We build aircraft to order for fire services. Our customers want a remotely piloted, battery-powered multirotor drone that carries dry-powder extinguishing bombs to fires beyond the reach of ladders and hoses. Two people bring it in a box trailer, set it up without tools, and fly in heat, smoke and steady rain. Station staff do the repairs.

It carries four bombs, dropped singly or together. Each weighs 25 kg and is 268 mm across and 600 mm long. It hangs by an 8 mm cross pin, 160 mm above its axis and 285 mm behind its nose, with 15 mm free between the pin's ears. A bomb must stay on if power fails. If one drive stops, the pilot must be able to shed the load and land under control.

Customers already charge our standard packs: 66.6 V, 28 Ah, 9.5 kg, 200 x 96 x 215 mm, each with its own lead and plug. The aircraft flies on four of them and must hover loaded for ten minutes with a fifth of the charge left. No live part may be open to the 12 mm test finger of IEC 60529.

| Need | Target or limit |
|---|---|
| Volume | 60 a year |
| Payload | 100 kg |
| Take-off mass, with bombs and packs | 190 kg at most |
| Battery power in loaded hover | 28 kW at most |
| Full thrust | at least 1.4 times take-off weight |
| Circle swept by the rotors | 5.0 m at most |
| Stowed, without bombs and packs | 1.1 x 1.0 m floor, 2.4 m high |
| Ground clearance under hung bombs | at least 100 mm |
| Loaded touchdown, nothing bent | 0.8 m/s |
| Selling price, without bombs and packs | 60,000 euros at most |

---

**What 190 kg asks of the rotors**

Bombs take 100 kg and packs 38 kg, which leaves 52 kg for the aircraft. Hover power falls as disc area grows. Eight 1,280 mm propellers sweep 1.29 m² each. At 233 N apiece the ideal power is 16 kW, so 28 kW allows for real blades, motors and controllers. With 1,000 mm propellers the same losses give 28 x 1.28 = 36 kW.

Four arms with coaxial pairs of these propellers would save four arms. But each pair shares one disc, which can raise the ideal power by up to 41 per cent. Four large single rotors can't lose a drive. I choose eight arms with one rotor each.

**Eight arms that must stand in a trailer**

The motors sit on a 3,200 mm circle, so the tips sweep 4.48 m. Neighbouring motors are 1,225 mm apart, less than a propeller's diameter. Four motors therefore stand on their arms and four hang below, with the blade planes 257 mm apart.

A wider circle would let all eight stand, but then they couldn't fold as closely. The arms are 1.5 m long from their hinges, too long to fold flat over a 1.1 m floor or downward from a hub 635 mm up. They fold upward to 87 degrees. Eight standing motors would then face inward with under 150 mm each for a 156 mm bell. Alternating them turns four inward and four outward. Folded, the aircraft measures about 0.98 x 0.87 x 2.14 m.

**Holding an arm down against its own lift**

Full thrust is 390 N per rotor. At the hinge, 1.41 m away, that makes 550 N m. A sprung catch would be quicker, but any play in it grows twelvefold at the motor. A threaded collar instead runs over a half-round nose and tightens against the bracket. It carries 550 / 0.116 = 4.7 kN. Ten turns by hand free it, and a sprung plunger holds the raised arm.

The tube is carbon, 50 x 46 mm. Where it leaves its socket, 390 N x 1.25 m over 3,480 mm³ gives 140 MPa. The same tube in aluminium would add 0.5 kg per arm.

Each root bracket sits between two plates 68 mm apart. Lift stretches the lower plate and squeezes the upper, so they are 2.5 and 4 mm thick. Two 6 mm fitted screws per plate take the 7.8 kN couple in shear, at about 140 MPa.

Carbon laminate would make the plates some 45 per cent lighter. The price decides for 7075 sheet, cut by laser and reamed on the mill. It costs mass that I don't really have.

**Motor, blades and folding hub**

A direct drive needs no gearbox. At full thrust the propeller needs 23 N m at 2,800 rpm, which is the motor's peak. Its continuous rating is 14 N m. At 50 rpm per volt the no-load speed is 3,330 rpm. Two 6003 bearings carry the thrust either way, so one motor serves both positions.

Each blade pulls an estimated 6.6 kN. On a pivot screw held at one end, that force 8.5 mm above the hub would bend an M10 core to about 1,000 MPa. A top plate therefore holds the other end. The blade turns on a steel sleeve between thrust washers, and a disc spring supplies friction.

The motor mount is sawn from its own extrusion. At 480 a year that is 60 m of bar, and one hollow die replaces deep milling. The stator, magnets and blades are bought. The speed controller's finned case slides on two pins and comes off with two screws and its plugs, with the motor left in place.

**Letting go of 25 kg, but only when told**

An electromagnet would drop the bomb on a power failure. A hook held by a half-shaft sear doesn't. The bomb's pin rests in a notch of two cheeks, on the hook's jaw. A hung bomb turns the hook with 5.3 N m, which puts about 115 N on the sear, 46 mm above the hook's pivot. That force passes through the sear's axis and can't turn it. At a friction coefficient of 0.6 the servo needs 0.8 N m, and it is rated for 1.1.

A level jaw could stick at a friction coefficient of 12/30 = 0.40, so the jaw falls 20 degrees toward its tip. Hook and sear are 420 steel; the model must still specify their hardening.

The bombs hang two abreast in two rows, 24 mm apart sideways and 44 mm end to end. Two 25 x 3 mm rails carry them. At 5 g a bomb loads its rail with 1.23 kN, 162 mm beyond the clamp: 195 MPa, against 276 for 6061-T6. Padded yokes stop the bombs swaying.

**Legs and battery baskets**

The bombs' axes are 258 mm up, which leaves 124 mm beneath them. Sprung struts would soften landings but add joints and mass. I use bent 30 x 4 mm tubes, joined in 7075 sleeves.

At 5 g and 198 kg each leg takes 2.4 kN. At the sleeve's end, 185 mm inboard of the skid, bending gives 238 MPa. Twist adds to that, and 6061-T6 yields at 276, a margin too thin to fly on. The legs are therefore 7075-T6 like their sleeves, which yields at about 500. At the leg bolts' holes, 310 mm inboard, tube and sleeve together reach about 300. They are bent soft and hardened afterwards, which costs more, and they still need a drop test.

Two packs stand in each side basket. They load from outside without lifting the canopy. The baskets are laser-cut lattices that need no mould.

**Nine hundred amps in an open hub**

Full thrust takes 23 N m x 293 rad/s x 8 = 54 kW at the shafts. At an assumed efficiency of 88 per cent, 54 kW / (66.6 V x 0.88) is about 920 A from the packs. Each pack has its own socket and carries a quarter: 230 A of the socket's 350 A peak. In hover it is about 113 A of 160.

Two copper rings in a flame-retardant box distribute the current, with a 150 A fuse for each arm. Two power leads and a signal cable run down each tube. They pass below the hinge and snake, so that folding has slack to draw on.

The folding slots leave the canopy open to rain. The busbars are boxed, but the signal and release boards are bare in the model and need varnish. The canopy itself is vacuum formed in ASA, since 60 a year don't pay for an injection mould.

**Building and mending it**

The lower plate comes first, with brackets, distribution box and side panels. Landing gear, baskets and bomb rack hang below it. Then come arms and drives, the wiring from below, the upper plate, avionics and canopy. Later the box lid gives access to the arm and avionics fuses, and a deck hatch to the signal board.

**Check against the brief**

- Volume: laser cutting, milling and turning suit 60 a year.
- Payload: four 25 kg bombs fit; flight with them is to be tested.
- Take-off mass: missed. The aircraft comes to an estimated 60 kg, so 198 kg in all. The aluminium hub and the gear for loaded landings are my trade-offs. Ten kilos must come out: carbon hub plates give under 2, so the arms and drives have to be weighed and lightened piece by piece, at a higher price. That is more than a kilo off each arm, and I haven't shown that it can go.
- Hover power: missed, about 30 kW at 198 kg. The motors then run at 14.3 N m against 14 rated, so heating is to be tested. Ten kilos less give 30 x (188/198)^1.5 = 27.8 kW and 13.6 N m. Both lie too near their limits to count before a loaded hover is measured.
- Ten minutes' hover: to be tested. 80 per cent of 7.46 kWh gives 12 minutes.
- Thrust: calculated at 1.6 times weight; to be tested on a spent battery.
- One drive lost: to be tested. Stopping the opposite rotor and balancing yaw leaves 1,560 N, against 961 N without bombs.
- Swept circle: met, 4.48 m.
- Stowed size: met, 0.98 x 0.87 x 2.14 m.
- Ground clearance: 124 mm before the gear sags, which leaves 24 mm for sag. The sag under 198 kg has to be worked out before this counts as met.
- Touchdown: to be tested. The gear has no dampers.
- Bomb held without power: the sear needs none; to be tested under vibration.
- Dropped singly or together: each bomb has its own servo, and all four draw 8 A of the regulator's 12; to be tested in flight.
- Live parts: missed at a socket unplugged with the packs on. Its bores are 11.6 mm, with contacts 5 mm down, but the finger tapers to a tip about 8 mm wide and reaches them. Each contact needs an insulating cap. The whole hub is to be tested with the finger.
- Rain: to be tested; the open hub is the weak spot. Water in a plug could bring the aircraft down, so a rubber collar round each pack socket grips the plug, or the blanking plug, by 0.5 mm all round. The avionics have sealed cases and plugs, with a membrane that lets the barometer breathe. The radio has no fan and sheds its 8 W through its base into the upper plate.
- Heat and smoke: not shown. The motors have nothing in hand for hot air, so the hottest air they can hover in has to be worked out, and the camera tried in smoke.
- Tool-free set-up: collars, plungers, straps and plugs work by hand; to be tested with a crew.
- Repairs: fuses, blades and speed controllers come off with hex keys; station staff have yet to try it.
- Price: not costed. Aluminium hub plates, laser-cut sheet, bought motor kits and the formed canopy serve it. The hardened legs and the seals against rain raise it, and lighter arms will raise it further.

Blade lift also tilts each blade on its sleeve, and that joint needs an endurance test.

I haven't yet worked the weight saving, the contact caps, the hardening of hook and sear or the boards' varnish into the model that follows, and that holds up its release.

design.py (build123d, millimetres) builds the pieces and their assembly, and ends with product, the parts list, where each made piece names the folder of its shop programs. Its other words: bodies: what moves as one, the first standing still; joins: how the copies of a body hold; joints: a tree, each at 0 in the pose drawn; stops: copies that meet at the end of a range; followers: pushed along until they touch; springs: their two ends; cables: drawn only; order: each copy with the way it comes from, and how far; show: about six seconds of the product at work; beside: lies by the product; yearly: how many are made in a year; spec: the ratings, loads, sizes and flows of such a product; drives: what moves each axis; tools: tool points with their payload; balances: it walks, flies, swims or balances; tolerances: datums, sizes and fits that matter, by piece. Part 1 of 4:

FILE: design.py
"""Firefighting octocopter: eight folding arms, four rotors above and four below, and a rack for four extinguishing bombs."""
import functools
import math

from build123d import *


# ---- Layout: x along the bomb noses. Heights in the hub and on an arm count from the arm axes.
ARM_Z, MOTOR_R, FOLD_R = 635, 1600, 190
ARM_ANGLES = [22.5 + 45 * k for k in range(8)]
PROP_ANGLES = [90, 89, 92, 94, 82, 90, 88, 89]
BLADE_ANGLES = [0, 2, 0, 2, 0, 0, -2, 0, -2, 3, 0, 0, -4, 5, 0, 0]
CLEAR = {2: 2.4, 3: 3.4, 4: 4.5, 5: 5.5, 6: 6.6, 8: 9, 10: 10.2}
PITCH = {2: 0.4, 3: 0.5, 4: 0.7, 5: 0.8, 6: 1, 8: 1.25, 10: 1.5}
LEAD_IN, STANDOFF_D = 0.5, 4.2
EDGE_BREAK = 0.3  # on the cut edges of hub plates, baskets, yokes and leg sleeves

# ---- Hub
PLATE_T, DECK_T, FLOOR_Z, DECK_Z = 2.5, 4, -38, 30  # lift stretches the floor and squeezes the deck
LOWER_FLAT, UPPER_FLAT = 278, 275
DECK_TOP, BELLY_Z = DECK_Z + DECK_T, ARM_Z + FLOOR_Z - PLATE_T
HATCH, HATCH_T, HATCH_OPENING, HATCH_SCREWS = (144, 148), 2, (132, 124), [(x, y) for x in (-30, 30) for y in (-68, 68)]
DECK_PORTS, DECK_PORT_D, KEY_HOLE_D, GROMMET_LIP = [(-52, 46), (52, 46)], 22, 9, (1.5, 0.8)
RACK_PORT_X, POWER_PORTS, OVAL_PORT = 140, [(104, 60), (-104, -60)], (34, 14)
HAND_HOLE = [(176, -26, 10), (246, -52, 10), (246, 52, 10), (176, 26, 10)]  # in the belly, under each pair of fold latches
PANEL_T, PANEL_W, PANEL_TOP, PANEL_FOOT, PANEL_BEND_R = 2, 130, 30, 252, 2
PANEL_SCREWS = [(261, -42), (261, 42)]
WALL_ANGLES, SIDE_ANGLES = [45, 135, 225, 315], [90, 270]
CLINCH = {4: (5.4, 7.9, 2)}  # self-clinching nuts: hole, body, height
COVER_SCREWS, WHIP_AT = [(-55, 44), (55, 44)], (0, 52)  # on a panel's face: along it, and up from the canopy's rim
SOCKET_AT, SOCKET_SIZE, SOCKET_RIM, SOCKET_Z, POLE_PITCH = [(u, 33) for u in (-35, 0, 35)], (16, 36), (21, 41), (-22, 2), 20
POLE_D, POLE_Z, SHROUD_D, SHROUD_L = 9, (-27, -3), 11.6, 16  # each pole lies 5 mm down a bore too narrow for a finger
SIGNAL_WAY, SIGNAL_WAY_AT, SIGNAL_PINS, SIGNAL_PIN_PITCH = (11, 4), (0, 1), 5, 2  # between the poles, off centre toward minus as a key, on sockets and plugs alike
SHRINK_L, SHRINK_WALL, SHRINK_GRIP = 12, 1, 0.3  # a sleeve over each pole's tail and the end of its feed
SEAL_RINGS = [(0, SOCKET_Z[1], 4, 0), (SOCKET_Z[1], 6, 2, -0.5), (6, 10, 2, 0.5)]  # foot, lip and mouth of a plug's seal: from, to, and how far outside and bore stand off the plug
CARRIER_SCREWS = [(-52.5, 56), (-17.5, 56), (17.5, 56), (52.5, 56), (-56, 20), (56, 20)]
CARRIER_T, RIM_T, CAMERA_AT, CAMERA_SCREWS = 6, 2, (0, 44), [(-36, 44), (36, 44)]
STOP_AT, ENABLE_AT, BUTTON_D = (-22, 38), (22, 38), 16
RELEASE_X, RELEASE_BOARD, RELEASE_POST_H = 98, (50, 72), 8
RELEASE_HOLES = [(x, y) for x in (-20, 20) for y in (-31, 31)]
PILOT_SIZE, PAD_T = (72, 48, 18), 3
RADIO_AT, POWER_AT, REGULATOR_AT, BUS_HUB_AT = (-104, 0), (34, 104), (58, -104), (-58, 104)

# ---- Distribution box: a cup, mouth down over a lid in the belly. Each lane is the angle at which a pair of leads leaves it
BOX_R, BOX_WALL, BOX_TOP, BOX_ROOF, BOX_MOUTH_R, BOX_LID_R, BOX_LID_T, WEEP_D = 96, 8, 2, 3, 81, 86, 2, 3
RIM_R, RIM_INSERT, LANE = BOX_R - BOX_WALL / 2, (5, 6), 22.5
FEED_LANES, AVIONICS_LANES = [side + k * LANE for side in SIDE_ANGLES for k in (-1, 0, 1)], [0, 180]
ARM_LANES = [k * LANE for k in range(16) if k * LANE not in FEED_LANES + AVIONICS_LANES]
FUSED_LANES, LANES = ARM_LANES + AVIONICS_LANES, FEED_LANES + ARM_LANES + AVIONICS_LANES
PLUS, MINUS = -LANE / 4, LANE / 4  # the two terminals, from the middle of their lane
BUS_T, PLUS_Z, MINUS_Z, PLUS_R, MINUS_R = 2, -14, -9, (30, 50), (52, 66)  # upper faces, and inner and outer radii
TERMINAL_R, TERMINAL_W, FUSE_PITCH, FUSE_T, TERMINAL_INSERT, TERMINAL_HEAD = 74, 11, 30, 1, (6.4, 7), (9, 1)
PALM_T, BARREL_AT, BOOT_D = 2, (9, 0, -3), 13
FEED_D, ARM_LEAD_D, AVIONICS_LEAD_D = 8, 6.5, 3  # 16, 10 and 1.5 mm2
BOARD_POST_R, BOARD_POST_D, BOARD_POST_H, BOARD_POST_TAP = 52, 8, 8, 8.5
SIGNAL_Z, SIGNAL_D, SIGNAL_PLUG_R, BOARD_T = BOX_TOP + BOARD_POST_H, 116, 49, 1.6

# ---- Canopy
CANOPY_FLAT, CANOPY_RIM, CANOPY_T, CANOPY_DRAFT, TRIM_Z, CROWN_Z = 281, -36, 1.8, 3, 38, 118  # half the width across the inside at the rim
ROOF_T, CANOPY_EDGE_R, SLOT_W, SLOT_FLOOR, NOTCH_W, WINDOW_W, MAST_HOLE_D, WHIP_SLOT, GLAND_D = 1.9, 2, 58, 28, 82, 112, 8.2, (16, 60), 8
CANOPY_POINTS = {"brow": (112, 84, 122), "knee": (60, 108, 112), "nape": (-65, 62, 112), "waist": (-15, 170, 70), "cheek": (209, 209, 72),
                 "front": (296, 122, 72), "fore side": (122, 296, 56), "aft side": (-122, 296, 55), "rear": (-296, 122, 64)}
CANOPY_FACETS = [("brow", "knee", "nape"), ("knee", "rear", "nape"), ("knee", "waist", "rear"), ("knee", "cheek", "waist"), ("brow", "cheek", "knee"),
                 ("brow", "front", "cheek"), ("waist", "cheek", "aft side"), ("cheek", "fore side", "aft side"), ("waist", "aft side", "rear")]
CANOPY_SPINE = ["front", "brow", "nape", "rear"]
MAST_X, MAST_Z, MAST_SEAT_D, MAST_ROD, MAST_SINK, MAST_CABLE_AT = 210, 90, 36, (6, 108), 12, (176, 0)
MAST_FOOT_H, MAST_HEAD_H, MAST_SOCKET_D, MAST_STUD_L, MAST_SHANK_L, MAST_WASHER_T, MAST_SLEEVE = 20, 17, 6.1, 14, 2, 1.6, (99, 9)

# ---- Arm root
TUBE_D, TUBE_WALL, TUBE_START = 50, 2, 250
BRACKET_START, FLANGE_R, FLANGE_T, NOSE_L, NOSE_D = 162, 298, 10, 16, 59.9
BRACKET_W, CHANNEL_W, BRACKET_WEB, HINGE_W, SEAT_L, BRACKET_TAP = 78, 55, 4, 70, 33, 13
BRACKET_SCREWS, FITTED_SCREWS = [[(x, y) for y in (-33.5, 33.5)] for x in (273, 168)]  # the fitted ones take the arm's moment as shear
FITTED_D, FITTED_L, FITTED_THREAD_L, FITTED_SEAT, FITTED_TAP = 6, 10, 9.5, 8, 21  # ISO 7379 6 x 10
PLATE_POSITION, BRACKET_POSITION = 0.04, 0.02  # the zone for the axis of each fitted hole
FLANGE_POCKET = (288, 14, 50, 6)  # place, length, height, depth
BRACKET_WINDOW = (237, 46, 44)  # place, length, height
SOCKET_D, SOCKET_TAIL, SOCKET_STEP, SOCKET_END, SOCKET_BORE = 54, 14, 12, 349, 50.2
COLLAR_D, COLLAR_BORE, COLLAR_THREAD, COLLAR_PITCH, COLLAR_SKIRT, COLLAR_GRIP, COLLAR_TURNS = 66, 60, 58, 2, 18, 44, 10
COLLAR_L, COLLAR_RELIEF, COLLAR_LIP_D, COLLAR_GROOVE = 58, (47, 51.5, 58.6), 50.6, (53.4, 56, 53.3)  # from, to, diameter; for an O-ring 50 x 2
COLLAR_START, SEAT_RISE = FLANGE_R + COLLAR_SKIRT, (CHANNEL_W - SOCKET_D) / 2
HINGE_D, BUSH_D, BUSH_L, CROSS_PIN_R, TUBE_PIN_L = 10, 13, 5.5, 270, 6
FOLD_ANGLE = 87  # short of upright, so that the four upper propellers clear each other
LATCH_UP, LATCH_D, LATCH_HOLE_D, LATCH_THREAD, LATCH_NOSE, LATCH_REACH, LATCH_TRAVEL = 20, 6, 6.2, (10, 1), 7, 11.5, 5  # holds a raised arm

# ---- Drive pod: x outboard from the motor's axis, z from the tube's axis toward the motor
MOUNT_L, MOUNT_BORE, MOUNT_RAW_BORE, MOUNT_WALL, PEDESTAL_Z, PEDESTAL_T, PEDESTAL_W = 124, 50.1, 49, 2.5, 46, 6, 66
EAR_Z, EAR_W, EAR_L, EAR_X, SLIT = -42, 22, 28, 30, 2
PINCH_X, PINCH_Z, FLANK_WINDOWS, FLANK_WINDOW, FLANK_DEPTH = 37, -35, (-38, 0, 38), (26, 20, 27), 9
PLATE_SIZE, PLATE_SCREWS, PLATE_TAP = (76, 36, 2), [(-24, -6), (24, 6)], 8
CARRIER_BOLTS = [(x, y) for x in (-23, 23) for y in (-21, 21)]
CARRIER_D, CARRIER_FLOOR, CARRIER_HUB_D, CARRIER_PILOT_D, SPOKES, VENT = 110, 5, 41, 40, 18, (43, 13, 9)
BEARING = (17, 35, 10)  # 6003
SHAFT_END = PEDESTAL_Z + 0.4  # short of the lower bearing's face, so the retainer clamps both inner rings and their spacer
BEARING_Z, BEARING_FIT = (PEDESTAL_Z, 72), (0.01, -0.02)  # shaft m5, seat N7
STATOR_D, STATOR_BORE, STATOR_Z, STACK, SLOTS, TOOTH_W = 144, 106, 65, 15, 36, 4.2
COIL_R, COIL_W, COIL_END, POLES, AIR_GAP = (59, 69.5), 8, 4, 42, 0.6
SLOT_LINER = 0.2  # insulation between each coil and its tooth
BELL_D, FLUX_BORE, FLUX_Z, CAP_SPIGOT, CAP_RIM_Z, CAP_Z, CAP_T = 156, 152, (60, 86), 4, 97, 108, 4
OUTLETS, OUTLET_D, OUTLET_Z, DRAINS, DRAIN_D, DRAIN_R = 18, 6, 92, 4, 4, 33  # the turning bell draws air through the stator and flings it out
SHAFT_FLANGE, SHAFT_TAP, SPIGOT_D, SPIGOT_L, PROP_PCD = (42, 7), 16, 12, 6, 32
PROP_BOLTS = [(x * PROP_PCD / math.sqrt(8), y * PROP_PCD / math.sqrt(8)) for x in (-1, 1) for y in (-1, 1)]
PIVOT_X, EYE_R, HUB_W, HUB_T, TOP_T, ROOT_T, BLADE_BORE = 55, 19, 60, 12, 5, 14, 16
THRUST_WASHER, HEAD_WASHER = (30, BLADE_BORE + 0.1, 1.5), (32, 10.5, 2)  # outside, bore, thickness
DISC_SPRING, DISC_FREE, DISC_FITTED = (31.5, 16.3, 0.8), 1.85, 1.2  # DIN 2093 C 31.5: 640 N, so a blade needs 1.5 N m to turn and weighs 0.6
FORK_GAP = ROOT_T + 2 * THRUST_WASHER[2] + DISC_FITTED
BLADE_Z, TOP_Z = CAP_Z + HUB_T + THRUST_WASHER[2] + ROOT_T / 2, CAP_Z + HUB_T + FORK_GAP
# Blade stations from the pivot: leading and trailing edge, thickness, pitch angle, rise, fullness of the tail
BLADE_ROWS = [(4, 16, -16, 12, 0, 0, 1), (24, 18, -18, 12, 0, 0, 1), (44, 23, -27, 11, 9, 0, 0.6), (64, 29, -42, 9.5, 18, 0, 0.25), (88, 34, -59, 8.2, 22, 0, 0),
              (125, 38, -60, 7.2, 20, 0, 0), (190, 40, -56, 6.2, 17, -0.5, 0), (290, 35, -50, 5.2, 13, -2, 0), (390, 27, -43, 4.3, 11, -4, 0),
              (490, 18, -36, 3.5, 9, -7, 0), (560, 11, -31, 3, 8, -9, 0), (585, 7, -29, 2.8, 7.5, -10, 0)]
BLADE_EDGE, BLADE_SWING, ANTICLOCKWISE = 1.4, [-117, 121], 1
CASE_X, CASE_W, CASE_Z, CASE_WALL, CASE_ROOM, CASE_RAMP = (-228, -82), 54, (28, 62), 2.5, (-200, 20), (30, 24)
FINS, FIN_PITCH, FIN_GAP, FIN_H, LID_T = 12, 7, 5, 11, 1.5
CASE_EAR_W, STRAP_X, STRAP_T, STRAP_SCREW_Y, CASE_SEAT_Z = 8, -210, 8, 22, 36
CASE_PINS = [(-MOUNT_L / 2, s * (CASE_W - CASE_EAR_W) / 2, PEDESTAL_Z - PEDESTAL_T / 2) for s in (1, -1)]  # the case slides onto two pins in the mount
CASE_PIN, CASE_PIN_HOLE_D, CASE_PIN_DEPTH, CASE_WEEP = (3, 12), 3.1, 8, (-190, 46)
STRAP_EAR, STRAP_PINCH, STRAP_TAP = 14, 32, 8
PHASE_Y, PHASE_Z, PHASE_D, PHASE_HOLE_D, PHASE_PLUG, PHASE_SPIGOT_L = (-10, 1, 10), 42, 4.5, 7, (30, 11, 3), 10  # uneven, as a key
LEAD_SLOT_X, LEAD_SLOT = -166, (52, 28)
LAMP_D, LAMP_L, LAMP_BASE_D, LAMP_BASE_L, LAMP_BOARD_D, LAMP_SCREW_R, LAMP_ROOM_D = 54, 32, 48, 7, 46, 18.5, 28
LAMP_BOSS, FLUTES, FLUTE_D, FLUTE_L = (20, 2), 6, 8, 18
LAMP_ROOF, LAMP_GRIP, LAMP_WASHER_T, LAMP_GROOVE = 5, 12, 0.8, (2, 4, 45.7)  # the groove: from, to, diameter

# ---- Landing gear and battery baskets
LEG_D, LEG_WALL, LEG_X, LEG_Z, KNEE_Y, KNEE_R = 30, 4, 235, 569, 300, 75
SKID_X, SKID_Y, SKID_R, WRAP_T, WRAP_RISE = 545, 415, 108, 4, 40
SLEEVE_D, SLEEVE_BORE, SLEEVE_L, LEG_BOLT_Y = 35, 30.2, 460, 105
HANGER_D, HANGER_WALL, HANGER_X, HANGER_Y, HANGER_Z, HANGER_R, HANGER_BOLT_Y = 25, 2, 100, 316, 572, 60, 110
BASKET_L, BASKET_W, BASKET_H, BASKET_Z, BASKET_T, FRAME_T, BAR = 430, 100, 132, 253, 2, 6, 7
HANGER_FOOT, FRAME_X = BASKET_Z + 10, [-BASKET_L / 2 + 6, 0, BASKET_L / 2 - 6]
FRAME_SCREW_Z, FRAME_TAP, BASKET_BOLT_Z, TRAY_Z, TRAY_TABS, TAB_W = (15, 125), 10, (36, 108), 5, (-155, -52, 52, 155), 24
SADDLE_T, BACK_T, INSERT_L, INSERT_HEAD, INSERT_BORE = 20, 4, 110, 3, 12

# ---- Bomb rack; a station counts from its bomb's axis, under the lug
BOMB_D, BOMB_L, BOMB_X, BOMB_Y, BOMB_Z, BOMB_NOSE, BOMB_CONE, TAIL_D, BAND_W = 268, 600, 322, 146, 258, 285, (-140, -258), 84, 60
BAND_T, BAND_SLIT, BUCKLE_ANGLES, BUCKLE_R, BUCKLE_W, BUCKLE_WIRE = 2, 4, (20, 44), 137, 12, 3
RAIL_D, RAIL_WALL, RAIL_L, RAIL_UP, RAIL_CLAMP_X, CLAMP_T, CLAMP_D, CLAMP_SLIT, CLAMP_PINCH = 25, 3, 910, 272, 160, 12, 34, 3, 18.5
RAIL_Z, RAIL_SCREW_Y, CLAMP_EAR, CLAMP_TAP = BOMB_Z + RAIL_UP, 11, 18, 13
YOKE_X, YOKE_T, YOKE_R, YOKE_BACK, YOKE_BRIDGE, YOKE_POST_W = 112, 4, 140, (22, 144), (68, 96), 38  # the back's centre and radius; the bridge from, to
YOKE_SCREWS, ROD_D, ROD_R, ROD_ANGLE, ROD_TAP = [(0, -24), (0, -39)], 8, 147, 58, 12
YOKE_PAD_ANGLE, YOKE_PAD_ARC, YOKE_PAD_W, YOKE_PAD_GRIP, YOKE_PAD_PRESS = 46, 16, 8, 6, 0.3  # sponge between yoke and bomb, as it sits squeezed
YOKE_PAD_FREE = 8  # the cushion as bought; the hung bomb squeezes it by a quarter
TIE_D, TIE_WALL, TIE_L = 16, 3, 2 * BOMB_Y + 32
TIE_X, TIE_Z = 422, RAIL_Z + (RAIL_D + TIE_D) / 2
CHEEK_T, CHEEK_GAP, HOOK_T, BLOCK_X, BLOCK_BOLT_Z = 3, 8.4, 8, 32, 245
CHEEK_BOLTS, CHEEK_BOLT_D = [(-BLOCK_X, BLOCK_BOLT_Z), (BLOCK_X, BLOCK_BOLT_Z)], 5.1
LUG_Z, LUG_D, LUG_PIN_L, HOOK_AT, HOOK_PIN_D, HOOK_SWING = 160, 8, 24, (-12, 186), 8, 60
HOOK_OVER, LUG_PLAY, LUG_LIFT = 1, 0.3, 2.5  # the lug rises and the hook shuts further than they hold, so the sear always turns in
JAW_SLOPE, JAW_RAMP, JAW_TIP, JAW_DEPTH = 20, 60, 3, 16  # the jaw falls toward its tip over a steep ramp, so a dry lug pushes it aside both ways
HOOK_PIN_GRIP, CLIP_GROOVE = CHEEK_GAP + 2 * CHEEK_T + 0.1, (0.75, 6)  # DIN 6799 size 6
SEAR_UP, SEAR_D, SEAR_JOURNAL, SEAR_FLAT, SEAR_CORNER = 46, 14, 10, 1.5, 0.5
OUTPUT_D, OUTPUT_FLATS, SEAR_SLOT = 6, 3.9, (4, 4.5)  # the servo's 6 mm double-D shaft
SEAR_AT, SEAR_BODY, SEAR_PLAY, SEAR_SOCKET = (HOOK_AT[0], HOOK_AT[1] + SEAR_UP), HOOK_T / 2 + 0.1, 0.06, 5
SEAR_STEM, SEAR_HANDLE_L, SEAR_HANDLE_OUT = 11, 32, 13  # a cross pin by which a hand turns the sear, to load and unload with the packs off
DOWEL_D, DOWELS = 4, [(-28, 186), (-2.5, 172), (-76, 202)]  # open stop, shut stop, spring post
SAFETY_AT, SAFETY_D, SAFETY_HOLE_D = (-21, 164), 5, 5.1  # on the ground a pin through both cheeks blocks the hook; it slides freely while the sear holds
SERVO_HOLES, SERVO_POST_H = [(SEAR_AT[0] + u, SEAR_AT[1] + v) for v in (14, -34) for u in (-5, 5)], 18  # a standard servo's 48 x 10
SWITCH_AT, SWITCH_HOLE_PITCH, SWITCH_TRAVEL = (-33, 222), 9.5, 0.8
SPRING_D, SPRING_WIRE, SPRING_COILS, SPRING_FREE, SPRING_EYE, SPRING_EYE_D = 7, 0.8, 38, 33, (-26, 202), 2
HOOK_TAB_T, HOOK_TAB_L = 2, 6  # the hook is thinned at its eye, so the loop lies between the cheeks
STATIONS = [(x, y) for x in (BOMB_X, -BOMB_X) for y in (-BOMB_Y, BOMB_Y)]

# ---- On the ground
REMOTE_AT, REMOTE_TURN, REMOTE_TILT, REMOTE_SIZE = (27, -800), 52, 14, (189, 138, 30)
PACK_SIZE, PACK_XS = (200, 96, 215), (-330, -120)  # passes between the basket's rim and the spread arms, 225 apart
PACKS_AT = [(x, y) for x in PACK_XS for y in (520, 620)]
PLUG_L, LEAD_X, LEAD_Z, LEAD_OUT, STRAP_W, STRAP_Z = 44, 75, 185, 28, 25, 70  # a pack's leads leave its side, above the basket's rim
BLANKS_AT, ROLL_AT, SAFETY_PINS_AT = [(-270, 730), (-240, 730)], (-330, 730), [(x, 730) for x in (-210, -190, -170, -150)]
PLUGS_AT = [(x - LEAD_X, y - (-1) ** k * (PACK_SIZE[1] / 2 + LEAD_OUT)) for k, (x, y) in enumerate(PACKS_AT)]

FOOT = (Align.CENTER, Align.CENTER, Align.MIN)
HEAD = (Align.CENTER, Align.CENTER, Align.MAX)


def sin(degrees):
    return math.sin(math.radians(degrees))


def cos(degrees):
    return math.cos(math.radians(degrees))


def tan(degrees):
    return math.tan(math.radians(degrees))


def half_section(*points):
    """The sketch of a turned piece, as (radius, z) corners."""
    with BuildSketch(Plane.XZ) as sketch:
        Polygon(*points, align=None)
    return sketch.sketch


def rounded(*corners):
    """A closed outline through (u, v) or (u, v, corner radius)."""
    with BuildSketch(mode=Mode.PRIVATE) as sketch:
        area = sum(a[0] * b[1] - b[0] * a[1] for a, b in zip(corners, corners[1:] + corners[:1]))
        Polygon(*[c[:2] for c in (corners if area > 0 else corners[::-1])], align=None)
        for u, v, radius in [c for c in corners if len(c) == 3]:
            fillet(sketch.vertices().sort_by_distance((u, v, 0))[0], radius)
    return sketch.sketch


def bender_moves(corners, radii):
    """Start, heading, first bend direction and the feeds, turns and bends of a tube through its corners."""
    points = [Vector(c) for c in corners]
    ways = [(b - a).normalized() for a, b in zip(points, points[1:])]
    moves, used, side, first = [], 0, None, None
    for k, radius in enumerate(radii):
        angle, toward = ways[k].get_angle(ways[k + 1]), (ways[k + 1] - ways[k] * ways[k].dot(ways[k + 1])).normalized()
        tangent = radius * tan(angle / 2)
        moves.append(("FEED", (points[k + 1] - points[k]).length - used - tangent))
        if side is None:
            first = toward
        elif abs(turn := math.degrees(math.atan2(side.cross(toward).dot(ways[k]), side.dot(toward)))) > 0.001:
            moves.append(("TURN", turn))
        moves.append(("BEND", angle, radius))
        used, side = tangent, toward * cos(angle) - ways[k] * sin(angle)
    return points[0], ways[0], first, moves + [("FEED", (points[-1] - points[-2]).length - used)]


def centre_line(start, heading, toward, moves):
    edges, at = [], start
    for word, size, *radius in moves:
        if word == "FEED":
            edges.append(Edge.make_line(at, at := at + heading * size))
        elif word == "TURN":
            toward = toward * cos(size) + heading.cross(toward) * sin(size)
        else:
            arc = [at + (heading * sin(a) + toward * (1 - cos(a))) * radius[0] for a in (0, size / 2, size)]
            edges.append(Edge.make_three_point_arc(*arc))
            at, heading, toward = arc[2], heading * cos(size) + toward * sin(size), toward * cos(size) - heading * sin(size)
    return Wire(edges)


def bent_tube(course, outside, bore=0):
    path = centre_line(*course)
    with BuildPart() as tube:
        with BuildSketch(Plane(course[0], z_dir=course[1])):
            Circle(outside / 2)
            if bore:
                Circle(bore / 2, mode=Mode.SUBTRACT)
        sweep(path=path)
    return tube.part


def ring(outside, bore, height, edge=0):
    with BuildPart() as part:
        Cylinder(outside / 2, height, align=FOOT)
        Hole(bore / 2)
        if edge:
            chamfer(edges().filter_by(GeomType.CIRCLE), edge)
    return part.part


# ---------------------------------------------------------------- Hub
def make_lower_plate():
    hand_hole = rounded(*HAND_HOLE)
    with BuildPart() as plate:
        with BuildSketch():
            RegularPolygon(LOWER_FLAT, 8, major_radius=False, rotation=22.5)
            fillet(vertices(), 30)
            with PolarLocations(0, 8, ARM_ANGLES[0]):
                with Locations(*BRACKET_SCREWS):
                    Circle(CLEAR[5] / 2, mode=Mode.SUBTRACT)
                with Locations(*FITTED_SCREWS):
                    Circle(FITTED_D / 2, mode=Mode.SUBTRACT)
                with Locations((200, 0)):
                    RectangleRounded(66, 40, 12, mode=Mode.SUBTRACT)
            with PolarLocations(0, 8):
                with Locations(*PANEL_SCREWS):
                    Circle(CLEAR[4] / 2, mode=Mode.SUBTRACT)
            with PolarLocations(0, 4):
                add(hand_hole, mode=Mode.SUBTRACT)
            Circle(BOX_MOUTH_R, mode=Mode.SUBTRACT)
            with GridLocations(2 * LEG_X, 2 * LEG_BOLT_Y, 2, 2), Locations((0, 0)):
                Circle(CLEAR[6] / 2, mode=Mode.SUBTRACT)
            with GridLocations(2 * HANGER_X, 2 * HANGER_BOLT_Y, 2, 2):
                Circle(CLEAR[6] / 2, mode=Mode.SUBTRACT)
            with GridLocations(2 * RAIL_CLAMP_X, 2 * BOMB_Y, 2, 2), GridLocations(0, 2 * RAIL_SCREW_Y, 1, 2):
                Circle(CLEAR[5] / 2, mode=Mode.SUBTRACT)
            with PolarLocations(RIM_R, 8):
                Circle(CLEAR[4] / 2, mode=Mode.SUBTRACT)
            with Locations((RACK_PORT_X, 0)):
                SlotOverall(*OVAL_PORT, rotation=90, mode=Mode.SUBTRACT)
        extrude(amount=PLATE_T)
    return plate.part


def make_upper_plate():
    with BuildPart() as plate:
        with BuildSketch():
            RegularPolygon(UPPER_FLAT, 8, major_radius=False, rotation=22.5)
            with PolarLocations(0, 8, ARM_ANGLES[0]):
                with Locations((FOLD_R + DECK_Z / tan(FOLD_ANGLE) - SOCKET_D / 2 / sin(FOLD_ANGLE), 0)):  # the folded socket stops on the end of this slot
                    SlotOverall(200, CHANNEL_W, align=(Align.MIN, Align.CENTER), mode=Mode.SUBTRACT)
                with Locations((FLANGE_R - FLANGE_T / 2, 0)):
                    Rectangle(22, NOTCH_W + 10, mode=Mode.SUBTRACT)
                with Locations(*BRACKET_SCREWS):
                    Circle(CLEAR[5] / 2, mode=Mode.SUBTRACT)
                with Locations(*FITTED_SCREWS):
                    Circle(FITTED_D / 2, mode=Mode.SUBTRACT)
            with PolarLocations(0, 8):
                add(rounded((182, -22, 10), (254, -50, 10), (254, 50, 10), (182, 22, 10)), mode=Mode.SUBTRACT)
            RectangleRounded(*HATCH_OPENING, 14, mode=Mode.SUBTRACT)
            with Locations(*HATCH_SCREWS):
                Circle(3 / 2, mode=Mode.SUBTRACT)
            with GridLocations(2 * HANGER_X, 2 * HANGER_BOLT_Y, 2, 2):  # a key reaches the hanger bolts
                Circle(KEY_HOLE_D / 2, mode=Mode.SUBTRACT)
            with Locations((RACK_PORT_X, 0)):
                SlotOverall(*OVAL_PORT, rotation=90, mode=Mode.SUBTRACT)
            with Locations(*POWER_PORTS):
                SlotOverall(*OVAL_PORT, mode=Mode.SUBTRACT)
            with Locations((RELEASE_X, 0)), Locations(*RELEASE_HOLES):
                Circle(STANDOFF_D / 2, mode=Mode.SUBTRACT)
        extrude(amount=DECK_T)
    return plate.part


def make_deck_hatch():  # carries the flight controller, and opens the way to the signal board
    with BuildPart() as hatch:
        with BuildSketch():
            RectangleRounded(*HATCH, 16)
            with Locations(*HATCH_SCREWS):
                Circle(CLEAR[3] / 2, mode=Mode.SUBTRACT)
            with Locations(*DECK_PORTS):
                Circle(DECK_PORT_D / 2, mode=Mode.SUBTRACT)
        extrude(amount=HATCH_T)
    return hatch.part


PANEL_FACE = Plane((CANOPY_FLAT, 0, CANOPY_RIM), x_dir=(0, 1, 0), z_dir=(cos(CANOPY_DRAFT), 0, sin(CANOPY_DRAFT)))


def panel(openings):
    """An angle that stands on the lower plate between two arm roots and leans with the canopy's skirt."""
    heel = [CANOPY_FLAT - (z - CANOPY_RIM) * tan(CANOPY_DRAFT) - inset / cos(CANOPY_DRAFT) for z, inset in ((FLOOR_Z, 0), (FLOOR_Z + PANEL_T, PANEL_T))]
    tips = [PANEL_FACE.from_local_coords((0, PANEL_TOP - CANOPY_RIM, -inset)) for inset in (0, PANEL_T)]
    with BuildPart() as angle:
        with BuildSketch(Plane.XZ):
            add(rounded((PANEL_FOOT, FLOOR_Z), (heel[0], FLOOR_Z, PANEL_BEND_R + PANEL_T), *[(p.X, p.Z) for p in tips],
                        (heel[1], FLOOR_Z + PANEL_T, PANEL_BEND_R), (PANEL_FOOT, FLOOR_Z + PANEL_T)))
        extrude(amount=PANEL_W / 2, both=True)
        with BuildSketch(Plane.XY.offset(FLOOR_Z)), Locations(*PANEL_SCREWS):
            Circle(CLINCH[4][0] / 2)
        extrude(amount=PANEL_T, mode=Mode.SUBTRACT)
        with BuildSketch(PANEL_FACE):
            add(openings)
        extrude(amount=PANEL_T + 1, both=True, mode=Mode.SUBTRACT)
    return angle.part


def make_wall_panel():
    with BuildSketch() as openings:
        with Locations(*COVER_SCREWS):
            Circle(CLINCH[4][0] / 2)
        with Locations(WHIP_AT):
            Circle(CLEAR[6] / 2)
        with Locations((-29, 34), (29, 34)):
            RectangleRounded(32, 42, 8)
    return panel(openings.sketch)


def make_socket_panel():
    with BuildSketch() as openings:
        with Locations(*SOCKET_AT):
            RectangleRounded(SOCKET_SIZE[0] + 0.4, SOCKET_SIZE[1] + 0.4, 4)
        with Locations(*CARRIER_SCREWS):
            Circle(CLEAR[3] / 2)
    return panel(openings.sketch)


def make_camera_panel():
    with BuildSketch() as openings:
        with Locations(*CAMERA_SCREWS):
            Circle(CLEAR[3] / 2)
        with Locations(CAMERA_AT):
            Circle(7)
    return panel(openings.sketch)


def make_switch_panel():
    with BuildSketch() as openings:
        with Locations(STOP_AT, ENABLE_AT):
            Circle(BUTTON_D / 2 + 0.1)
    return panel(openings.sketch)


def make_socket_carrier():  # clamps three battery sockets behind their panel
    with BuildPart() as carrier:
        with BuildSketch(), Locations((0, 36)):
            RectangleRounded(126, 54, 5)
        extrude(amount=-CARRIER_T)
        with BuildSketch(), Locations(*SOCKET_AT):
            RectangleRounded(SOCKET_RIM[0] + 0.4, SOCKET_RIM[1] + 0.4, 4)
        extrude(amount=-RIM_T, mode=Mode.SUBTRACT)
        with BuildSketch(), Locations(*SOCKET_AT):
            RectangleRounded(SOCKET_SIZE[0] + 0.4, SOCKET_SIZE[1] + 0.4, 4)
        extrude(amount=-CARRIER_T, mode=Mode.SUBTRACT)
        with Locations(*CARRIER_SCREWS):
            Hole(3 / 2)
    return carrier.part


def lug_seat(lane, pole):
    """Where a lead's lug bears: on a busbar, or on the outer end of a fuse; x points along the lead."""
    z = MINUS_Z - BUS_T if pole == MINUS else PLUS_Z - BUS_T - FUSE_T * (lane in FUSED_LANES)
    return Rot(0, 0, lane + pole) * Pos(TERMINAL_R, 0, z)


def lug_seats(lanes):
    return [lug_seat(lane, pole) for lane in lanes for pole in (PLUS, MINUS)]


FUSE_SEATS = [lug_seat(lane, PLUS) * Pos(-FUSE_PITCH, 0, 0) for lane in FUSED_LANES]
INSERT_FACES = [lug_seat(lane, pole) * Pos(0, 0, FUSE_T if pole == PLUS and lane in FUSED_LANES else BUS_T) for lane in LANES for pole in (PLUS, MINUS)]
INSERT_SEATS = [face * Pos(0, 0, TERMINAL_HEAD[1]) for face in INSERT_FACES + [seat * Pos(0, 0, FUSE_T + BUS_T) for seat in FUSE_SEATS]]


def make_distribution_box():  # shuts in every live part of the main supply
    roof, head, half = BOX_TOP - BOX_ROOF, TERMINAL_HEAD[1], TERMINAL_W / 2
    with BuildPart() as box:
        revolve(half_section((0, BOX_TOP), (BOX_R, BOX_TOP), (BOX_R, FLOOR_Z), (BOX_R - BOX_WALL, FLOOR_Z), (BOX_R - BOX_WALL, roof), (0, roof)))
        for r, z in ((TERMINAL_R - FUSE_PITCH, PLUS_Z + head), (TERMINAL_R, MINUS_Z + head)):  # a ring above each busbar
            revolve(half_section((r - half - 0.5, roof), (r + half + 0.5, roof), (r + half + 0.5, z), (r - half - 0.5, z)))
        for seat in INSERT_SEATS[:len(INSERT_FACES):2]:  # the plus terminals hang lower
            with Locations(seat):
                Cylinder(half, MINUS_Z + head - seat.position.Z, align=FOOT)
        with Locations(*INSERT_SEATS):
            Cylinder(TERMINAL_INSERT[0] / 2, TERMINAL_INSERT[1] + 0.5, align=FOOT, mode=Mode.SUBTRACT)
        with Locations(*lug_seats(LANES)), Locations((RIM_R - TERMINAL_R, 0, BARREL_AT[2])):
            Cylinder(BOOT_D / 2, BOX_WALL + 2, rotation=(0, 90, 0), mode=Mode.SUBTRACT)
        with Locations((0, 0, FLOOR_Z)), PolarLocations(RIM_R, 8):
            Cylinder(RIM_INSERT[0] / 2, RIM_INSERT[1] + 1, align=FOOT, mode=Mode.SUBTRACT)
        with Locations((0, 0, SIGNAL_Z)), PolarLocations(BOARD_POST_R, 4):
            Cylinder(BOARD_POST_D / 2, BOARD_POST_H, align=HEAD)
            Cylinder(3 / 2, BOARD_POST_TAP, align=HEAD, mode=Mode.SUBTRACT)
    return box.part


def make_box_lid():  # comes off between the basket hangers, and opens the way to fuses and terminals
    with BuildPart() as lid:
        with BuildSketch():
            Circle(BOX_LID_R)
            with PolarLocations(RIM_R - 5, 4, 45):
                SlotCenterToCenter(10, 16)
            with PolarLocations(RIM_R, 4, 45):
                Circle(CLEAR[4] / 2, mode=Mode.SUBTRACT)
            Circle(WEEP_D / 2, mode=Mode.SUBTRACT)
        extrude(amount=BOX_LID_T)
    return lid.part


def busbar(radii, fingers, fuses=()):
    """A tinned ring with a finger to the terminal at each of these angles, and a hole for the inner end of each fuse."""
    root = sum(radii) / 2
    with BuildPart() as bar:
        with BuildSketch():
            Circle(radii[1])
            with Locations(*[Rot(0, 0, angle) * Pos((root + TERMINAL_R) / 2, 0) for angle in fingers]):
                SlotCenterToCenter(TERMINAL_R - root, TERMINAL_W)
            Circle(radii[0], mode=Mode.SUBTRACT)
            with Locations(*[Rot(0, 0, angle) * Pos(r, 0) for r, angles in ((TERMINAL_R, fingers), (TERMINAL_R - FUSE_PITCH, fuses)) for angle in angles]):
                Circle(CLEAR[5] / 2, mode=Mode.SUBTRACT)
        extrude(amount=BUS_T)
    return bar.part


def make_plus_busbar():
    return busbar(PLUS_R, [lane + PLUS for lane in FEED_LANES], [lane + PLUS for lane in FUSED_LANES])


def make_minus_busbar():
    return busbar(MINUS_R, [lane + MINUS for lane in LANES])


def make_signal_board():
    with BuildPart() as board:
        Cylinder(SIGNAL_D / 2, BOARD_T, align=FOOT)
        with PolarLocations(BOARD_POST_R, 4):
            Hole(3.2 / 2)
    return board.part


def make_release_board():
    with BuildPart() as board:
        Box(*RELEASE_BOARD, BOARD_T, align=FOOT)
        with Locations(*RELEASE_HOLES):
            Hole(3.2 / 2)
    return board.part


def make_damping_pad():
    with BuildPart() as pad:
        with BuildSketch():
            RectangleRounded(PILOT_SIZE[0] - 4, PILOT_SIZE[1] - 4, 4)
        extrude(amount=PAD_T)
    return pad.part


# ---------------------------------------------------------------- Canopy and mast
def steep_edges(solid):
    """The edges at which the surface turns by 55 degrees or more, but for those round a level face."""
    sides = {}
    for face in solid.faces():
        for edge in face.edges():
            sides.setdefault(edge, []).append(face.normal_at(edge @ 0.5))
    return [edge for edge, ways in sides.items() if ways[0].get_angle(ways[-1]) > 55 and all(abs(way.Z) < 0.9999 for way in ways)]


def canopy_body(skin):
    """The faceted form, grown by skin from the inside of the canopy."""
    lift, base = ROOF_T * (skin / CANOPY_T - 1), CANOPY_RIM - 20
    corner = lambda name, side, z=None: Vector(CANOPY_POINTS[name][0], side * CANOPY_POINTS[name][1], CANOPY_POINTS[name][2] + lift if z is None else z)
    facets = [[corner(name, side) for name in facet] for facet in CANOPY_FACETS for side in (1, -1)]
    facets += [[corner(a, 1), corner(b, 1), corner(b, -1), corner(a, -1)] for a, b in zip(CANOPY_SPINE, CANOPY_SPINE[1:])]
    edge = ["front", "cheek", "fore side", "aft side", "rear"]
    rim = [(name, 1) for name in edge] + [(name, -1) for name in edge[::-1]]
    facets += [[corner(*a), corner(*b), corner(*b, base), corner(*a, base)] for a, b in zip(rim, rim[1:] + rim[:1])] + [[corner(*a, base) for a in rim]]
    roof = Solid(Shell([Face(Wire.make_polygon(points)) for points in facets]))
    with BuildPart() as body:
        with BuildSketch(Plane.XY.offset(CANOPY_RIM)):
            RegularPolygon(CANOPY_FLAT + skin, 8, major_radius=False, rotation=22.5)
        extrude(amount=CROWN_Z + lift - CANOPY_RIM, taper=CANOPY_DRAFT)
        add(roof, mode=Mode.INTERSECT)
        for angle in ARM_ANGLES:  # the slots that the arms fold up into
            for z in (SLOT_FLOOR + lift, 140):
                width = SLOT_W + 2 * (CANOPY_T - skin) + 2 * (z - TRIM_Z) * tan(CANOPY_DRAFT)
                with BuildSketch(Plane.XY.offset(z).rotated((0, 0, angle))), Locations((FOLD_R + 80, 0)):
                    SlotCenterToCenter(160, width)
            loft(mode=Mode.SUBTRACT)
        for z in (MAST_Z + lift, 130):  # a level seat for the mast
            with BuildSketch(Plane.XY.offset(z)), Locations((MAST_X + 30, 0)):
                SlotCenterToCenter(60, MAST_SEAT_D + 2.8 * (CANOPY_T - skin) + 2 * (z - MAST_Z))
        loft(mode=Mode.SUBTRACT)
        fillet(steep_edges(body.part), CANOPY_EDGE_R + skin)
    return body.part


def canopy_trim():
    """What the router takes off below the deck: the floors of the slots, and the skirt at arm roots and panels."""
    with BuildSketch(Plane.XY.offset(TRIM_Z), mode=Mode.PRIVATE) as trim:
        with PolarLocations(FOLD_R + 50, 8, ARM_ANGLES[0]):
            Rectangle(180, NOTCH_W)
        with PolarLocations(CANOPY_FLAT, 2):
            Rectangle(40, WINDOW_W)
        with PolarLocations(CANOPY_FLAT, 2, SIDE_ANGLES[0]):
            Rectangle(40, 190)
    return trim.sketch


def make_canopy():
    outside, inside, trim = canopy_body(CANOPY_T), canopy_body(0), canopy_trim()
    with BuildPart() as canopy:
        add(outside)
        add(inside, mode=Mode.SUBTRACT)
        extrude(trim, amount=CANOPY_RIM - TRIM_Z - 1, dir=(0, 0, 1), mode=Mode.SUBTRACT)
        for angle in WALL_ANGLES:
            with Locations(Rot(0, 0, angle) * PANEL_FACE.location), Locations(*COVER_SCREWS):
                Cylinder(CLEAR[5] / 2, 10, mode=Mode.SUBTRACT)
        with Locations(Rot(0, 0, WALL_ANGLES[1]) * Pos(CANOPY_FLAT, 0, CANOPY_RIM)):  # the canopy lifts off past the whip
            Box(20, *WHIP_SLOT, align=FOOT, mode=Mode.SUBTRACT)
        with Locations((MAST_X, 0, MAST_Z)):
            Cylinder(MAST_HOLE_D / 2, 20, mode=Mode.SUBTRACT)
        with Locations((*MAST_CABLE_AT, MAST_Z + 10)):
            Cylinder(GLAND_D / 2, 30, mode=Mode.SUBTRACT)
    return canopy.part


def make_mast_foot():
    bore = MAST_SOCKET_D / 2
    with BuildPart() as foot:
        revolve(half_section((0, -MAST_STUD_L), (3.2, -MAST_STUD_L), (4, 0.8 - MAST_STUD_L), (4, 0), (13, 0), (13, 3), (6, 7), (6, MAST_FOOT_H - LEAD_IN), (6 - LEAD_IN, MAST_FOOT_H),
                             (bore, MAST_FOOT_H), (bore, MAST_FOOT_H - MAST_SINK), (0, MAST_FOOT_H - MAST_SINK)))
    return foot.part


def make_mast_head():
    bore = MAST_SOCKET_D / 2
    with BuildPart() as head:
        revolve(half_section((bore, 0), (5 - LEAD_IN, 0), (5, LEAD_IN), (5, MAST_HEAD_H - 6), (17, MAST_HEAD_H - 2), (17, MAST_HEAD_H), (0, MAST_HEAD_H), (0, MAST_SINK), (bore, MAST_SINK)))
    return head.part


# ---------------------------------------------------------------- Arm root
LATCH_AT = (FOLD_R + LATCH_UP * cos(FOLD_ANGLE), LATCH_UP * sin(FOLD_ANGLE))


def make_root_bracket():  # either cheek takes the fold latch
    side, height = BRACKET_W / 2, DECK_Z - FLOOR_Z
    with BuildPart() as bracket:
        with BuildSketch(Plane.XY.offset(FLOOR_Z)):
            add(rounded((BRACKET_START, -side, 3), (FLANGE_R, -side, 1), (FLANGE_R, side, 1), (BRACKET_START, side, 3)))
            with Locations((FOLD_R + 10, HINGE_W / 2 + 10), (FOLD_R + 10, -HINGE_W / 2 - 10)):
                RectangleRounded(54, 20, 6.5, mode=Mode.SUBTRACT)
            with Locations(*[(BRACKET_WINDOW[0] - 3, s * (CHANNEL_W / 2 + BRACKET_WEB + 10)) for s in (1, -1)]):
                RectangleRounded(66, 20, 6.5, mode=Mode.SUBTRACT)
            with Locations((FLANGE_R - FLANGE_T, 0)):
                RectangleRounded(160, CHANNEL_W, 6.5, align=(Align.MAX, Align.CENTER), mode=Mode.SUBTRACT)
        extrude(amount=height)
        with BuildSketch(Plane.YZ.offset(FLANGE_R)):  # the half-round nose that the collar slides over
            Circle(NOSE_D / 2)
            Rectangle(NOSE_D, NOSE_D, align=(Align.CENTER, Align.MIN), mode=Mode.SUBTRACT)
        extrude(amount=NOSE_L)
        with BuildSketch(Plane.YZ.offset(FLANGE_R + NOSE_L)), Locations((0, SEAT_RISE)):
            Circle(CHANNEL_W / 2)
            Rectangle(CHANNEL_W, height, align=(Align.CENTER, Align.MIN))
        extrude(amount=-SEAT_L, mode=Mode.SUBTRACT)
        with BuildSketch(Plane.XZ):
            with Locations((BRACKET_WINDOW[0], (DECK_Z + FLOOR_Z) / 2)):
                RectangleRounded(*BRACKET_WINDOW[1:], 10)
            with Locations((FOLD_R, 0)):
                Circle(HINGE_D / 2)
            with Locations(LATCH_AT):
                Circle(LATCH_THREAD[0] / 2)
        extrude(amount=side, both=True, mode=Mode.SUBTRACT)
        with BuildSketch(Plane.XZ.offset(side), Plane.XZ.offset(-side)), Locations((FLANGE_POCKET[0], (DECK_Z + FLOOR_Z) / 2)):
            RectangleRounded(*FLANGE_POCKET[1:3], 4)
        extrude(amount=FLANGE_POCKET[3], both=True, mode=Mode.SUBTRACT)
        for z, align in ((DECK_Z, HEAD), (FLOOR_Z, FOOT)):
            with Locations(*[(x, y, z) for x, y in BRACKET_SCREWS]):
                Cylinder(5 / 2, BRACKET_TAP, align=align, mode=Mode.SUBTRACT)
            with Locations(*[(x, y, z) for x, y in FITTED_SCREWS]):
                Cylinder(FITTED_D / 2, FITTED_SEAT, align=align, mode=Mode.SUBTRACT)
                Cylinder(FITTED_D / 2 - 0.1, FITTED_SEAT + 1, align=align, mode=Mode.SUBTRACT)  # the reamer's run-out
                Cylinder(5 / 2, FITTED_TAP, align=align, mode=Mode.SUBTRACT)
    return bracket.part


def make_arm_socket():  # along z from the hinge
    end, seat, thread = SOCKET_END - FOLD_R, TUBE_START - FOLD_R, COLLAR_START - FOLD_R
    out, crest, bore = SOCKET_D / 2, COLLAR_THREAD / 2, SOCKET_BORE / 2
    with BuildPart() as socket:
        revolve(half_section((23, -SOCKET_TAIL), (out - 1, -SOCKET_TAIL), (out, 1 - SOCKET_TAIL), (out, thread), (crest, thread + 2), (crest, end - 1.5), (crest - 1.5, end),
                             (bore + LEAD_IN, end), (bore, end - LEAD_IN), (bore, seat), (24, seat), (24, SOCKET_STEP + 4), (22, SOCKET_STEP), (22, 1 - SOCKET_TAIL)))
        Cylinder(BUSH_D / 2, 60, rotation=(90, 0, 0), mode=Mode.SUBTRACT)
        with Locations((0, 0, LATCH_UP)):
            Cylinder(LATCH_HOLE_D / 2, 60, rotation=(90, 0, 0), mode=Mode.SUBTRACT)
        with Locations((0, 0, CROSS_PIN_R - FOLD_R)):
            Cylinder(DOWEL_D / 2, 60, rotation=(90, 0, 0), mode=Mode.SUBTRACT)
    return socket.part


def make_lock_collar():  # knurled; along z from the bracket's flange. Its O-ring drags on the tube, so it can't shake loose
    length, out, bore, thread, lip = COLLAR_L, COLLAR_D / 2, COLLAR_BORE / 2, COLLAR_THREAD / 2, COLLAR_LIP_D / 2
    (run_out, shoulder, relief), (near, far, root) = COLLAR_RELIEF, COLLAR_GROOVE
    with BuildPart() as collar:
        revolve(half_section((bore + 0.8, 0), (out - LEAD_IN, 0), (out, LEAD_IN), (out, COLLAR_GRIP), (out - 1.5, COLLAR_GRIP + 4), (out - 1.5, length - 1), (out - 2.5, length),
                             (lip + LEAD_IN, length), (lip, length - LEAD_IN), (lip, far), (root / 2, far), (root / 2, near), (lip, near), (lip, shoulder), (relief / 2, shoulder),
                             (relief / 2, run_out), (thread, run_out), (thread, COLLAR_SKIRT + 1), (bore, COLLAR_SKIRT), (bore, 0.8)))
    return collar.part


def make_arm_tube():  # about the motor's axis
    with BuildPart() as tube:
        with BuildSketch(Plane.YZ.offset(TUBE_START - MOTOR_R)):
            Circle(TUBE_D / 2)
            Circle(TUBE_D / 2 - TUBE_WALL, mode=Mode.SUBTRACT)
        extrude(amount=MOTOR_R - TUBE_START + MOUNT_L / 2)
        with BuildSketch(), Locations((LEAD_SLOT_X, 0)):
            SlotOverall(*LEAD_SLOT)
        extrude(amount=TUBE_D, mode=Mode.SUBTRACT)
        with Locations((CROSS_PIN_R - MOTOR_R, 0, 0)):
            Cylinder(DOWEL_D / 2, 60, rotation=(90, 0, 0), mode=Mode.SUBTRACT)
        Cylinder(DOWEL_D / 2, 30, rotation=(90, 0, 0), align=FOOT, mode=Mode.SUBTRACT)
    return tube.part

# ---------------------------------------------------------------- Drive pod
def mount_section(bore=MOUNT_BORE):
    """The extruded section of the motor mount: a ring, its pinch lug, and a hollow pedestal."""
    out, half, under = MOUNT_BORE / 2 + MOUNT_WALL, PEDESTAL_W / 2, PEDESTAL_Z - PEDESTAL_T
    with BuildSketch(mode=Mode.PRIVATE) as room:
        add(rounded((-out + 2.2, 0), (out - 2.2, 0), (half - 2.2, under, 3), (2.2 - half, under, 3)))
        Circle(out, mode=Mode.SUBTRACT)
        Rectangle(PEDESTAL_W, 2 * 17, mode=Mode.SUBTRACT)
    with BuildSketch(mode=Mode.PRIVATE) as section:
        Circle(out)
        add(rounded((-out, 0), (out, 0), (half, under), (half, PEDESTAL_Z, 1), (-half, PEDESTAL_Z, 1), (-half, under)))
        add(rounded((-EAR_W / 2, 0), (-EAR_W / 2, EAR_Z, 1), (EAR_W / 2, EAR_Z, 1), (EAR_W / 2, 0)))
        add(room.sketch, mode=Mode.SUBTRACT)
        Circle(bore / 2, mode=Mode.SUBTRACT)
    return section.sketch


def make_motor_mount():
    section, out = mount_section(), MOUNT_BORE / 2 + MOUNT_WALL
    with BuildPart() as mount:
        with BuildSketch(Plane.YZ):
            add(section)
        extrude(amount=MOUNT_L / 2, both=True)
        with BuildSketch(Plane.XZ):  # the lug is cut back to two ears
            with Locations((0, -out - 0.5)):
                RectangleRounded(2 * EAR_X - EAR_L, 40, 6.5, align=(Align.CENTER, Align.MAX))
            with Locations(*[(s * (EAR_X + EAR_L / 2 + 20), -out - 0.5) for s in (1, -1)]):
                RectangleRounded(40, 40, 6.5, align=(Align.CENTER, Align.MAX))
        extrude(amount=EAR_W, both=True, mode=Mode.SUBTRACT)
        with BuildSketch(Plane.XZ.offset(-PEDESTAL_W), Plane.XZ.offset(PEDESTAL_W / 2 - FLANK_DEPTH)), Locations(*[(x, FLANK_WINDOW[2]) for x in FLANK_WINDOWS]):
            RectangleRounded(*FLANK_WINDOW[:2], 6.5)
        extrude(amount=PEDESTAL_W / 2 + FLANK_DEPTH, mode=Mode.SUBTRACT)
        Box(MOUNT_L, SLIT, -EAR_Z, align=HEAD, mode=Mode.SUBTRACT)
        with Locations((-PINCH_X, 0, PINCH_Z), (PINCH_X, 0, PINCH_Z)):
            Cylinder(CLEAR[5] / 2, EAR_W, rotation=(90, 0, 0), align=FOOT, mode=Mode.SUBTRACT)
            Cylinder(5 / 2, EAR_W, rotation=(90, 0, 0), align=HEAD, mode=Mode.SUBTRACT)
        Cylinder(DOWEL_D / 2, 30, rotation=(90, 0, 0), align=FOOT, mode=Mode.SUBTRACT)
        with BuildSketch(Plane.XY.offset(PEDESTAL_Z)):
            Circle(CARRIER_PILOT_D / 2)
            with Locations(*CARRIER_BOLTS):
                Circle(5 / 2)
        extrude(amount=-PEDESTAL_T, mode=Mode.SUBTRACT)
        with Locations(*CASE_PINS):
            Cylinder(CASE_PIN[0] / 2, CASE_PIN_DEPTH - 1, rotation=(0, 90, 0), align=FOOT, mode=Mode.SUBTRACT)
            Cylinder(CASE_PIN[0] / 2 - 0.1, CASE_PIN_DEPTH, rotation=(0, 90, 0), align=FOOT, mode=Mode.SUBTRACT)  # the reamer's run-out
        with Locations(*[(x, y, EAR_Z) for x, y in PLATE_SCREWS]):
            Cylinder(3 / 2, PLATE_TAP, align=FOOT, mode=Mode.SUBTRACT)
    return mount.part


def make_mount_plate():
    with BuildPart() as plate:
        with BuildSketch():
            RectangleRounded(*PLATE_SIZE[:2], 9)
            Circle(3, mode=Mode.SUBTRACT)
            with GridLocations(2 * PLATE_SCREWS[1][0], 2 * PLATE_SCREWS[1][1], 2, 2):
                Circle(CLEAR[3] / 2, mode=Mode.SUBTRACT)
            with GridLocations(0, PLATE_SIZE[1], 1, 2):
                Circle(5, mode=Mode.SUBTRACT)
        extrude(amount=-PLATE_SIZE[2])
    return plate.part


def make_stator_carrier():
    floor, top, seat, hub = PEDESTAL_Z + CARRIER_FLOOR, BEARING_Z[1] + BEARING[2], (BEARING[1] + BEARING_FIT[1]) / 2, CARRIER_HUB_D / 2
    rim, pilot, bottom = STATOR_BORE / 2 - 0.03, CARRIER_PILOT_D / 2 - 0.03, PEDESTAL_Z - 3
    with BuildPart() as carrier:
        revolve(half_section((seat + LEAD_IN, bottom), (pilot - LEAD_IN, bottom), (pilot, bottom + LEAD_IN), (pilot, PEDESTAL_Z), (CARRIER_D / 2 - LEAD_IN, PEDESTAL_Z),
                             (CARRIER_D / 2, PEDESTAL_Z + LEAD_IN), (CARRIER_D / 2, STATOR_Z), (rim, STATOR_Z), (rim, top - LEAD_IN), (rim - LEAD_IN, top), (rim - 2, top), (rim - 2, floor),
                             (hub, floor), (hub, top), (seat + LEAD_IN, top), (seat, top - LEAD_IN), (seat, BEARING_Z[1]), (seat - 1.5, BEARING_Z[1]),
                             (seat - 1.5, BEARING_Z[0] + BEARING[2]), (seat, BEARING_Z[0] + BEARING[2]), (seat, bottom + LEAD_IN)))
        with BuildSketch(Plane.XY.offset(PEDESTAL_Z)):
            with PolarLocations(VENT[0], SPOKES, 10):
                RectangleRounded(*VENT[1:], 3.5)
            with Locations(*CARRIER_BOLTS):
                Circle(CLEAR[5] / 2)
        extrude(amount=CARRIER_FLOOR, mode=Mode.SUBTRACT)
    return carrier.part


def make_motor_shaft():
    r, face, shoulder = (BEARING[0] + BEARING_FIT[0]) / 2, CAP_Z - CAP_T, BEARING_Z[1] + BEARING[2]
    flange, under, spigot, top = SHAFT_FLANGE[0] / 2, CAP_Z - CAP_T - SHAFT_FLANGE[1], SPIGOT_D / 2 - 0.02, CAP_Z + SPIGOT_L
    with BuildPart() as shaft:
        revolve(half_section((4, SHAFT_END), (r - LEAD_IN, SHAFT_END), (r, SHAFT_END + LEAD_IN), (r, shoulder), (r + 2, shoulder), (r + 2, under), (flange - LEAD_IN, under),
                             (flange, under + LEAD_IN), (flange, face - LEAD_IN), (flange - LEAD_IN, face), (spigot, face), (spigot, top - LEAD_IN), (spigot - LEAD_IN, top),
                             (3.4, top), (3.4, PEDESTAL_Z + SHAFT_TAP), (4, PEDESTAL_Z + SHAFT_TAP)))
        with Locations(*PROP_BOLTS):
            Hole(5 / 2, 2 * top)
    return shaft.part


def make_bearing_retainer():
    with BuildPart() as retainer:
        revolve(half_section((CLEAR[8] / 2, -3), (10.5, -3), (11, -2.5), (11, 0), (CLEAR[8] / 2, 0)))
    return retainer.part


def make_bearing_spacer():  # as long as the shoulder between the outer rings
    return ring(BEARING[0] + 4, BEARING[0] + 0.1, BEARING_Z[1] - BEARING_Z[0] - BEARING[2])


def make_flux_ring():
    (low, high), out, bore = FLUX_Z, BELL_D / 2, FLUX_BORE / 2
    with BuildPart() as flux:
        revolve(half_section((bore, low), (out - LEAD_IN, low), (out, low + LEAD_IN), (out, high), (bore + LEAD_IN, high), (bore, high - LEAD_IN)))
    return flux.part


def make_bell_cap():  # its spigot is bonded in the flux ring: a press fit would let go in frost
    out, spigot, low, inner = BELL_D / 2, FLUX_BORE / 2 - 0.04, FLUX_Z[1] - CAP_SPIGOT, FLUX_BORE / 2 - 1.5
    with BuildPart() as cap:
        revolve(half_section((inner, low), (spigot - LEAD_IN, low), (spigot, low + LEAD_IN), (spigot, FLUX_Z[1]), (out, FLUX_Z[1]), (out, CAP_RIM_Z - 1), (out - 1, CAP_RIM_Z), (26, CAP_Z),
                             (SPIGOT_D / 2, CAP_Z), (SPIGOT_D / 2, CAP_Z - CAP_T), (32, CAP_Z - CAP_T), (inner, CAP_RIM_Z - 1.6)))
        with Locations(*PROP_BOLTS):
            Hole(CLEAR[5] / 2, 2 * CAP_Z)
        with Locations((0, 0, OUTLET_Z)), PolarLocations(out, OUTLETS, 180 / OUTLETS):
            Cylinder(OUTLET_D / 2, 10, rotation=(0, 90, 0), mode=Mode.SUBTRACT)
        with PolarLocations(DRAIN_R, DRAINS, 180 / DRAINS):  # rain runs out of a hanging bell
            Hole(DRAIN_D / 2, 2 * CAP_Z)
    return cap.part


def hub_outline():
    half = [(0, HUB_W / 2 + 3, 14), (30, EYE_R - 1, 16), (PIVOT_X + EYE_R, EYE_R + 1, EYE_R - 1)]
    upper = [(-u, v, r) for u, v, r in half[:0:-1]] + half
    return rounded(*upper, *[(u, -v, r) for u, v, r in upper[::-1]])


def make_propeller_hub():
    outline = hub_outline()
    with BuildPart() as hub:
        extrude(outline, amount=HUB_T)
        with BuildSketch(Plane.XY.offset(HUB_T)), GridLocations(2 * PROP_BOLTS[-1][0], 0, 2, 1):
            SlotCenterToCenter(2 * PROP_BOLTS[-1][1], 10, rotation=90)
        extrude(amount=FORK_GAP)
        Hole(SPIGOT_D / 2)
        with Locations(*PROP_BOLTS):
            Hole(CLEAR[5] / 2)
        with GridLocations(2 * PIVOT_X, 0, 2, 1):
            Hole(10 / 2)
    return hub.part


def make_hub_top_plate():
    outline = hub_outline()
    with BuildPart() as plate:
        extrude(outline, amount=TOP_T)
        Hole(7)
        with Locations(*PROP_BOLTS):
            Hole(CLEAR[5] / 2)
        with GridLocations(2 * PIVOT_X, 0, 2, 1):
            Hole(CLEAR[10] / 2)
    return plate.part


def aerofoil(row, hand):
    """One station of a blade, as a face across x."""
    x, lead, trail, thick, pitch, rise, full = row
    def point(step, side):
        s = (1 - cos(step * 180 / 10)) / 2
        wing, blunt = 2.6 * math.sqrt(s) * (1 - s), (4 * s * (1 - s)) ** 0.5
        share = full * 0.5 + (1 - full) * (0.72 if side > 0 else 0.28)
        y = lead + (trail - lead) * s
        return (x, hand * y, rise + y * tan(pitch) + side * ((thick - BLADE_EDGE) * share * (full * blunt + (1 - full) * wing) + BLADE_EDGE / 2 * min(1, 3.5 * math.sqrt(s))))
    points = [point(step, 1) for step in range(10, 0, -1)] + [point(step, -1) for step in range(11)]
    return Face(Wire([Edge.make_spline(points, parameters=list(range(21))), Edge.make_line(points[-1], points[0])]))


def blade(hand):  # carbon and epoxy laminate, its fibres laid round the eye: at 2800 rpm it pulls 6.6 kN, 75 MPa at the bore
    stations = [aerofoil(row, hand) for row in BLADE_ROWS]
    with BuildPart() as part:
        loft(stations)
        revolve(half_section((0, -ROOT_T / 2), (EYE_R - 1, -ROOT_T / 2), (EYE_R, 0), (EYE_R - 1, ROOT_T / 2), (0, ROOT_T / 2)))
        Hole(BLADE_BORE / 2)
    return part.part


def make_upper_blade():  # turns anticlockwise, seen from above
    return blade(ANTICLOCKWISE)


def make_lower_blade():  # its mirror image, clockwise
    upper = blade(ANTICLOCKWISE)
    with BuildPart() as part:
        mirror(upper, about=Plane.XZ)
    return part.part


def make_blade_sleeve():  # takes the blade screw's clamp, so that only the disc spring presses on the blade
    return ring(BLADE_BORE - 0.06, 10.1, FORK_GAP, 0.3)


def case_room(grow=0):
    with BuildSketch(mode=Mode.PRIVATE) as room, Locations(((CASE_ROOM[0] + CASE_X[1] - CASE_WALL) / 2, 0)):
        RectangleRounded(CASE_X[1] - CASE_WALL - CASE_ROOM[0] + 2 * grow, CASE_W - 2 * CASE_WALL + 2 * grow, 6.5 + grow)
    return room.sketch
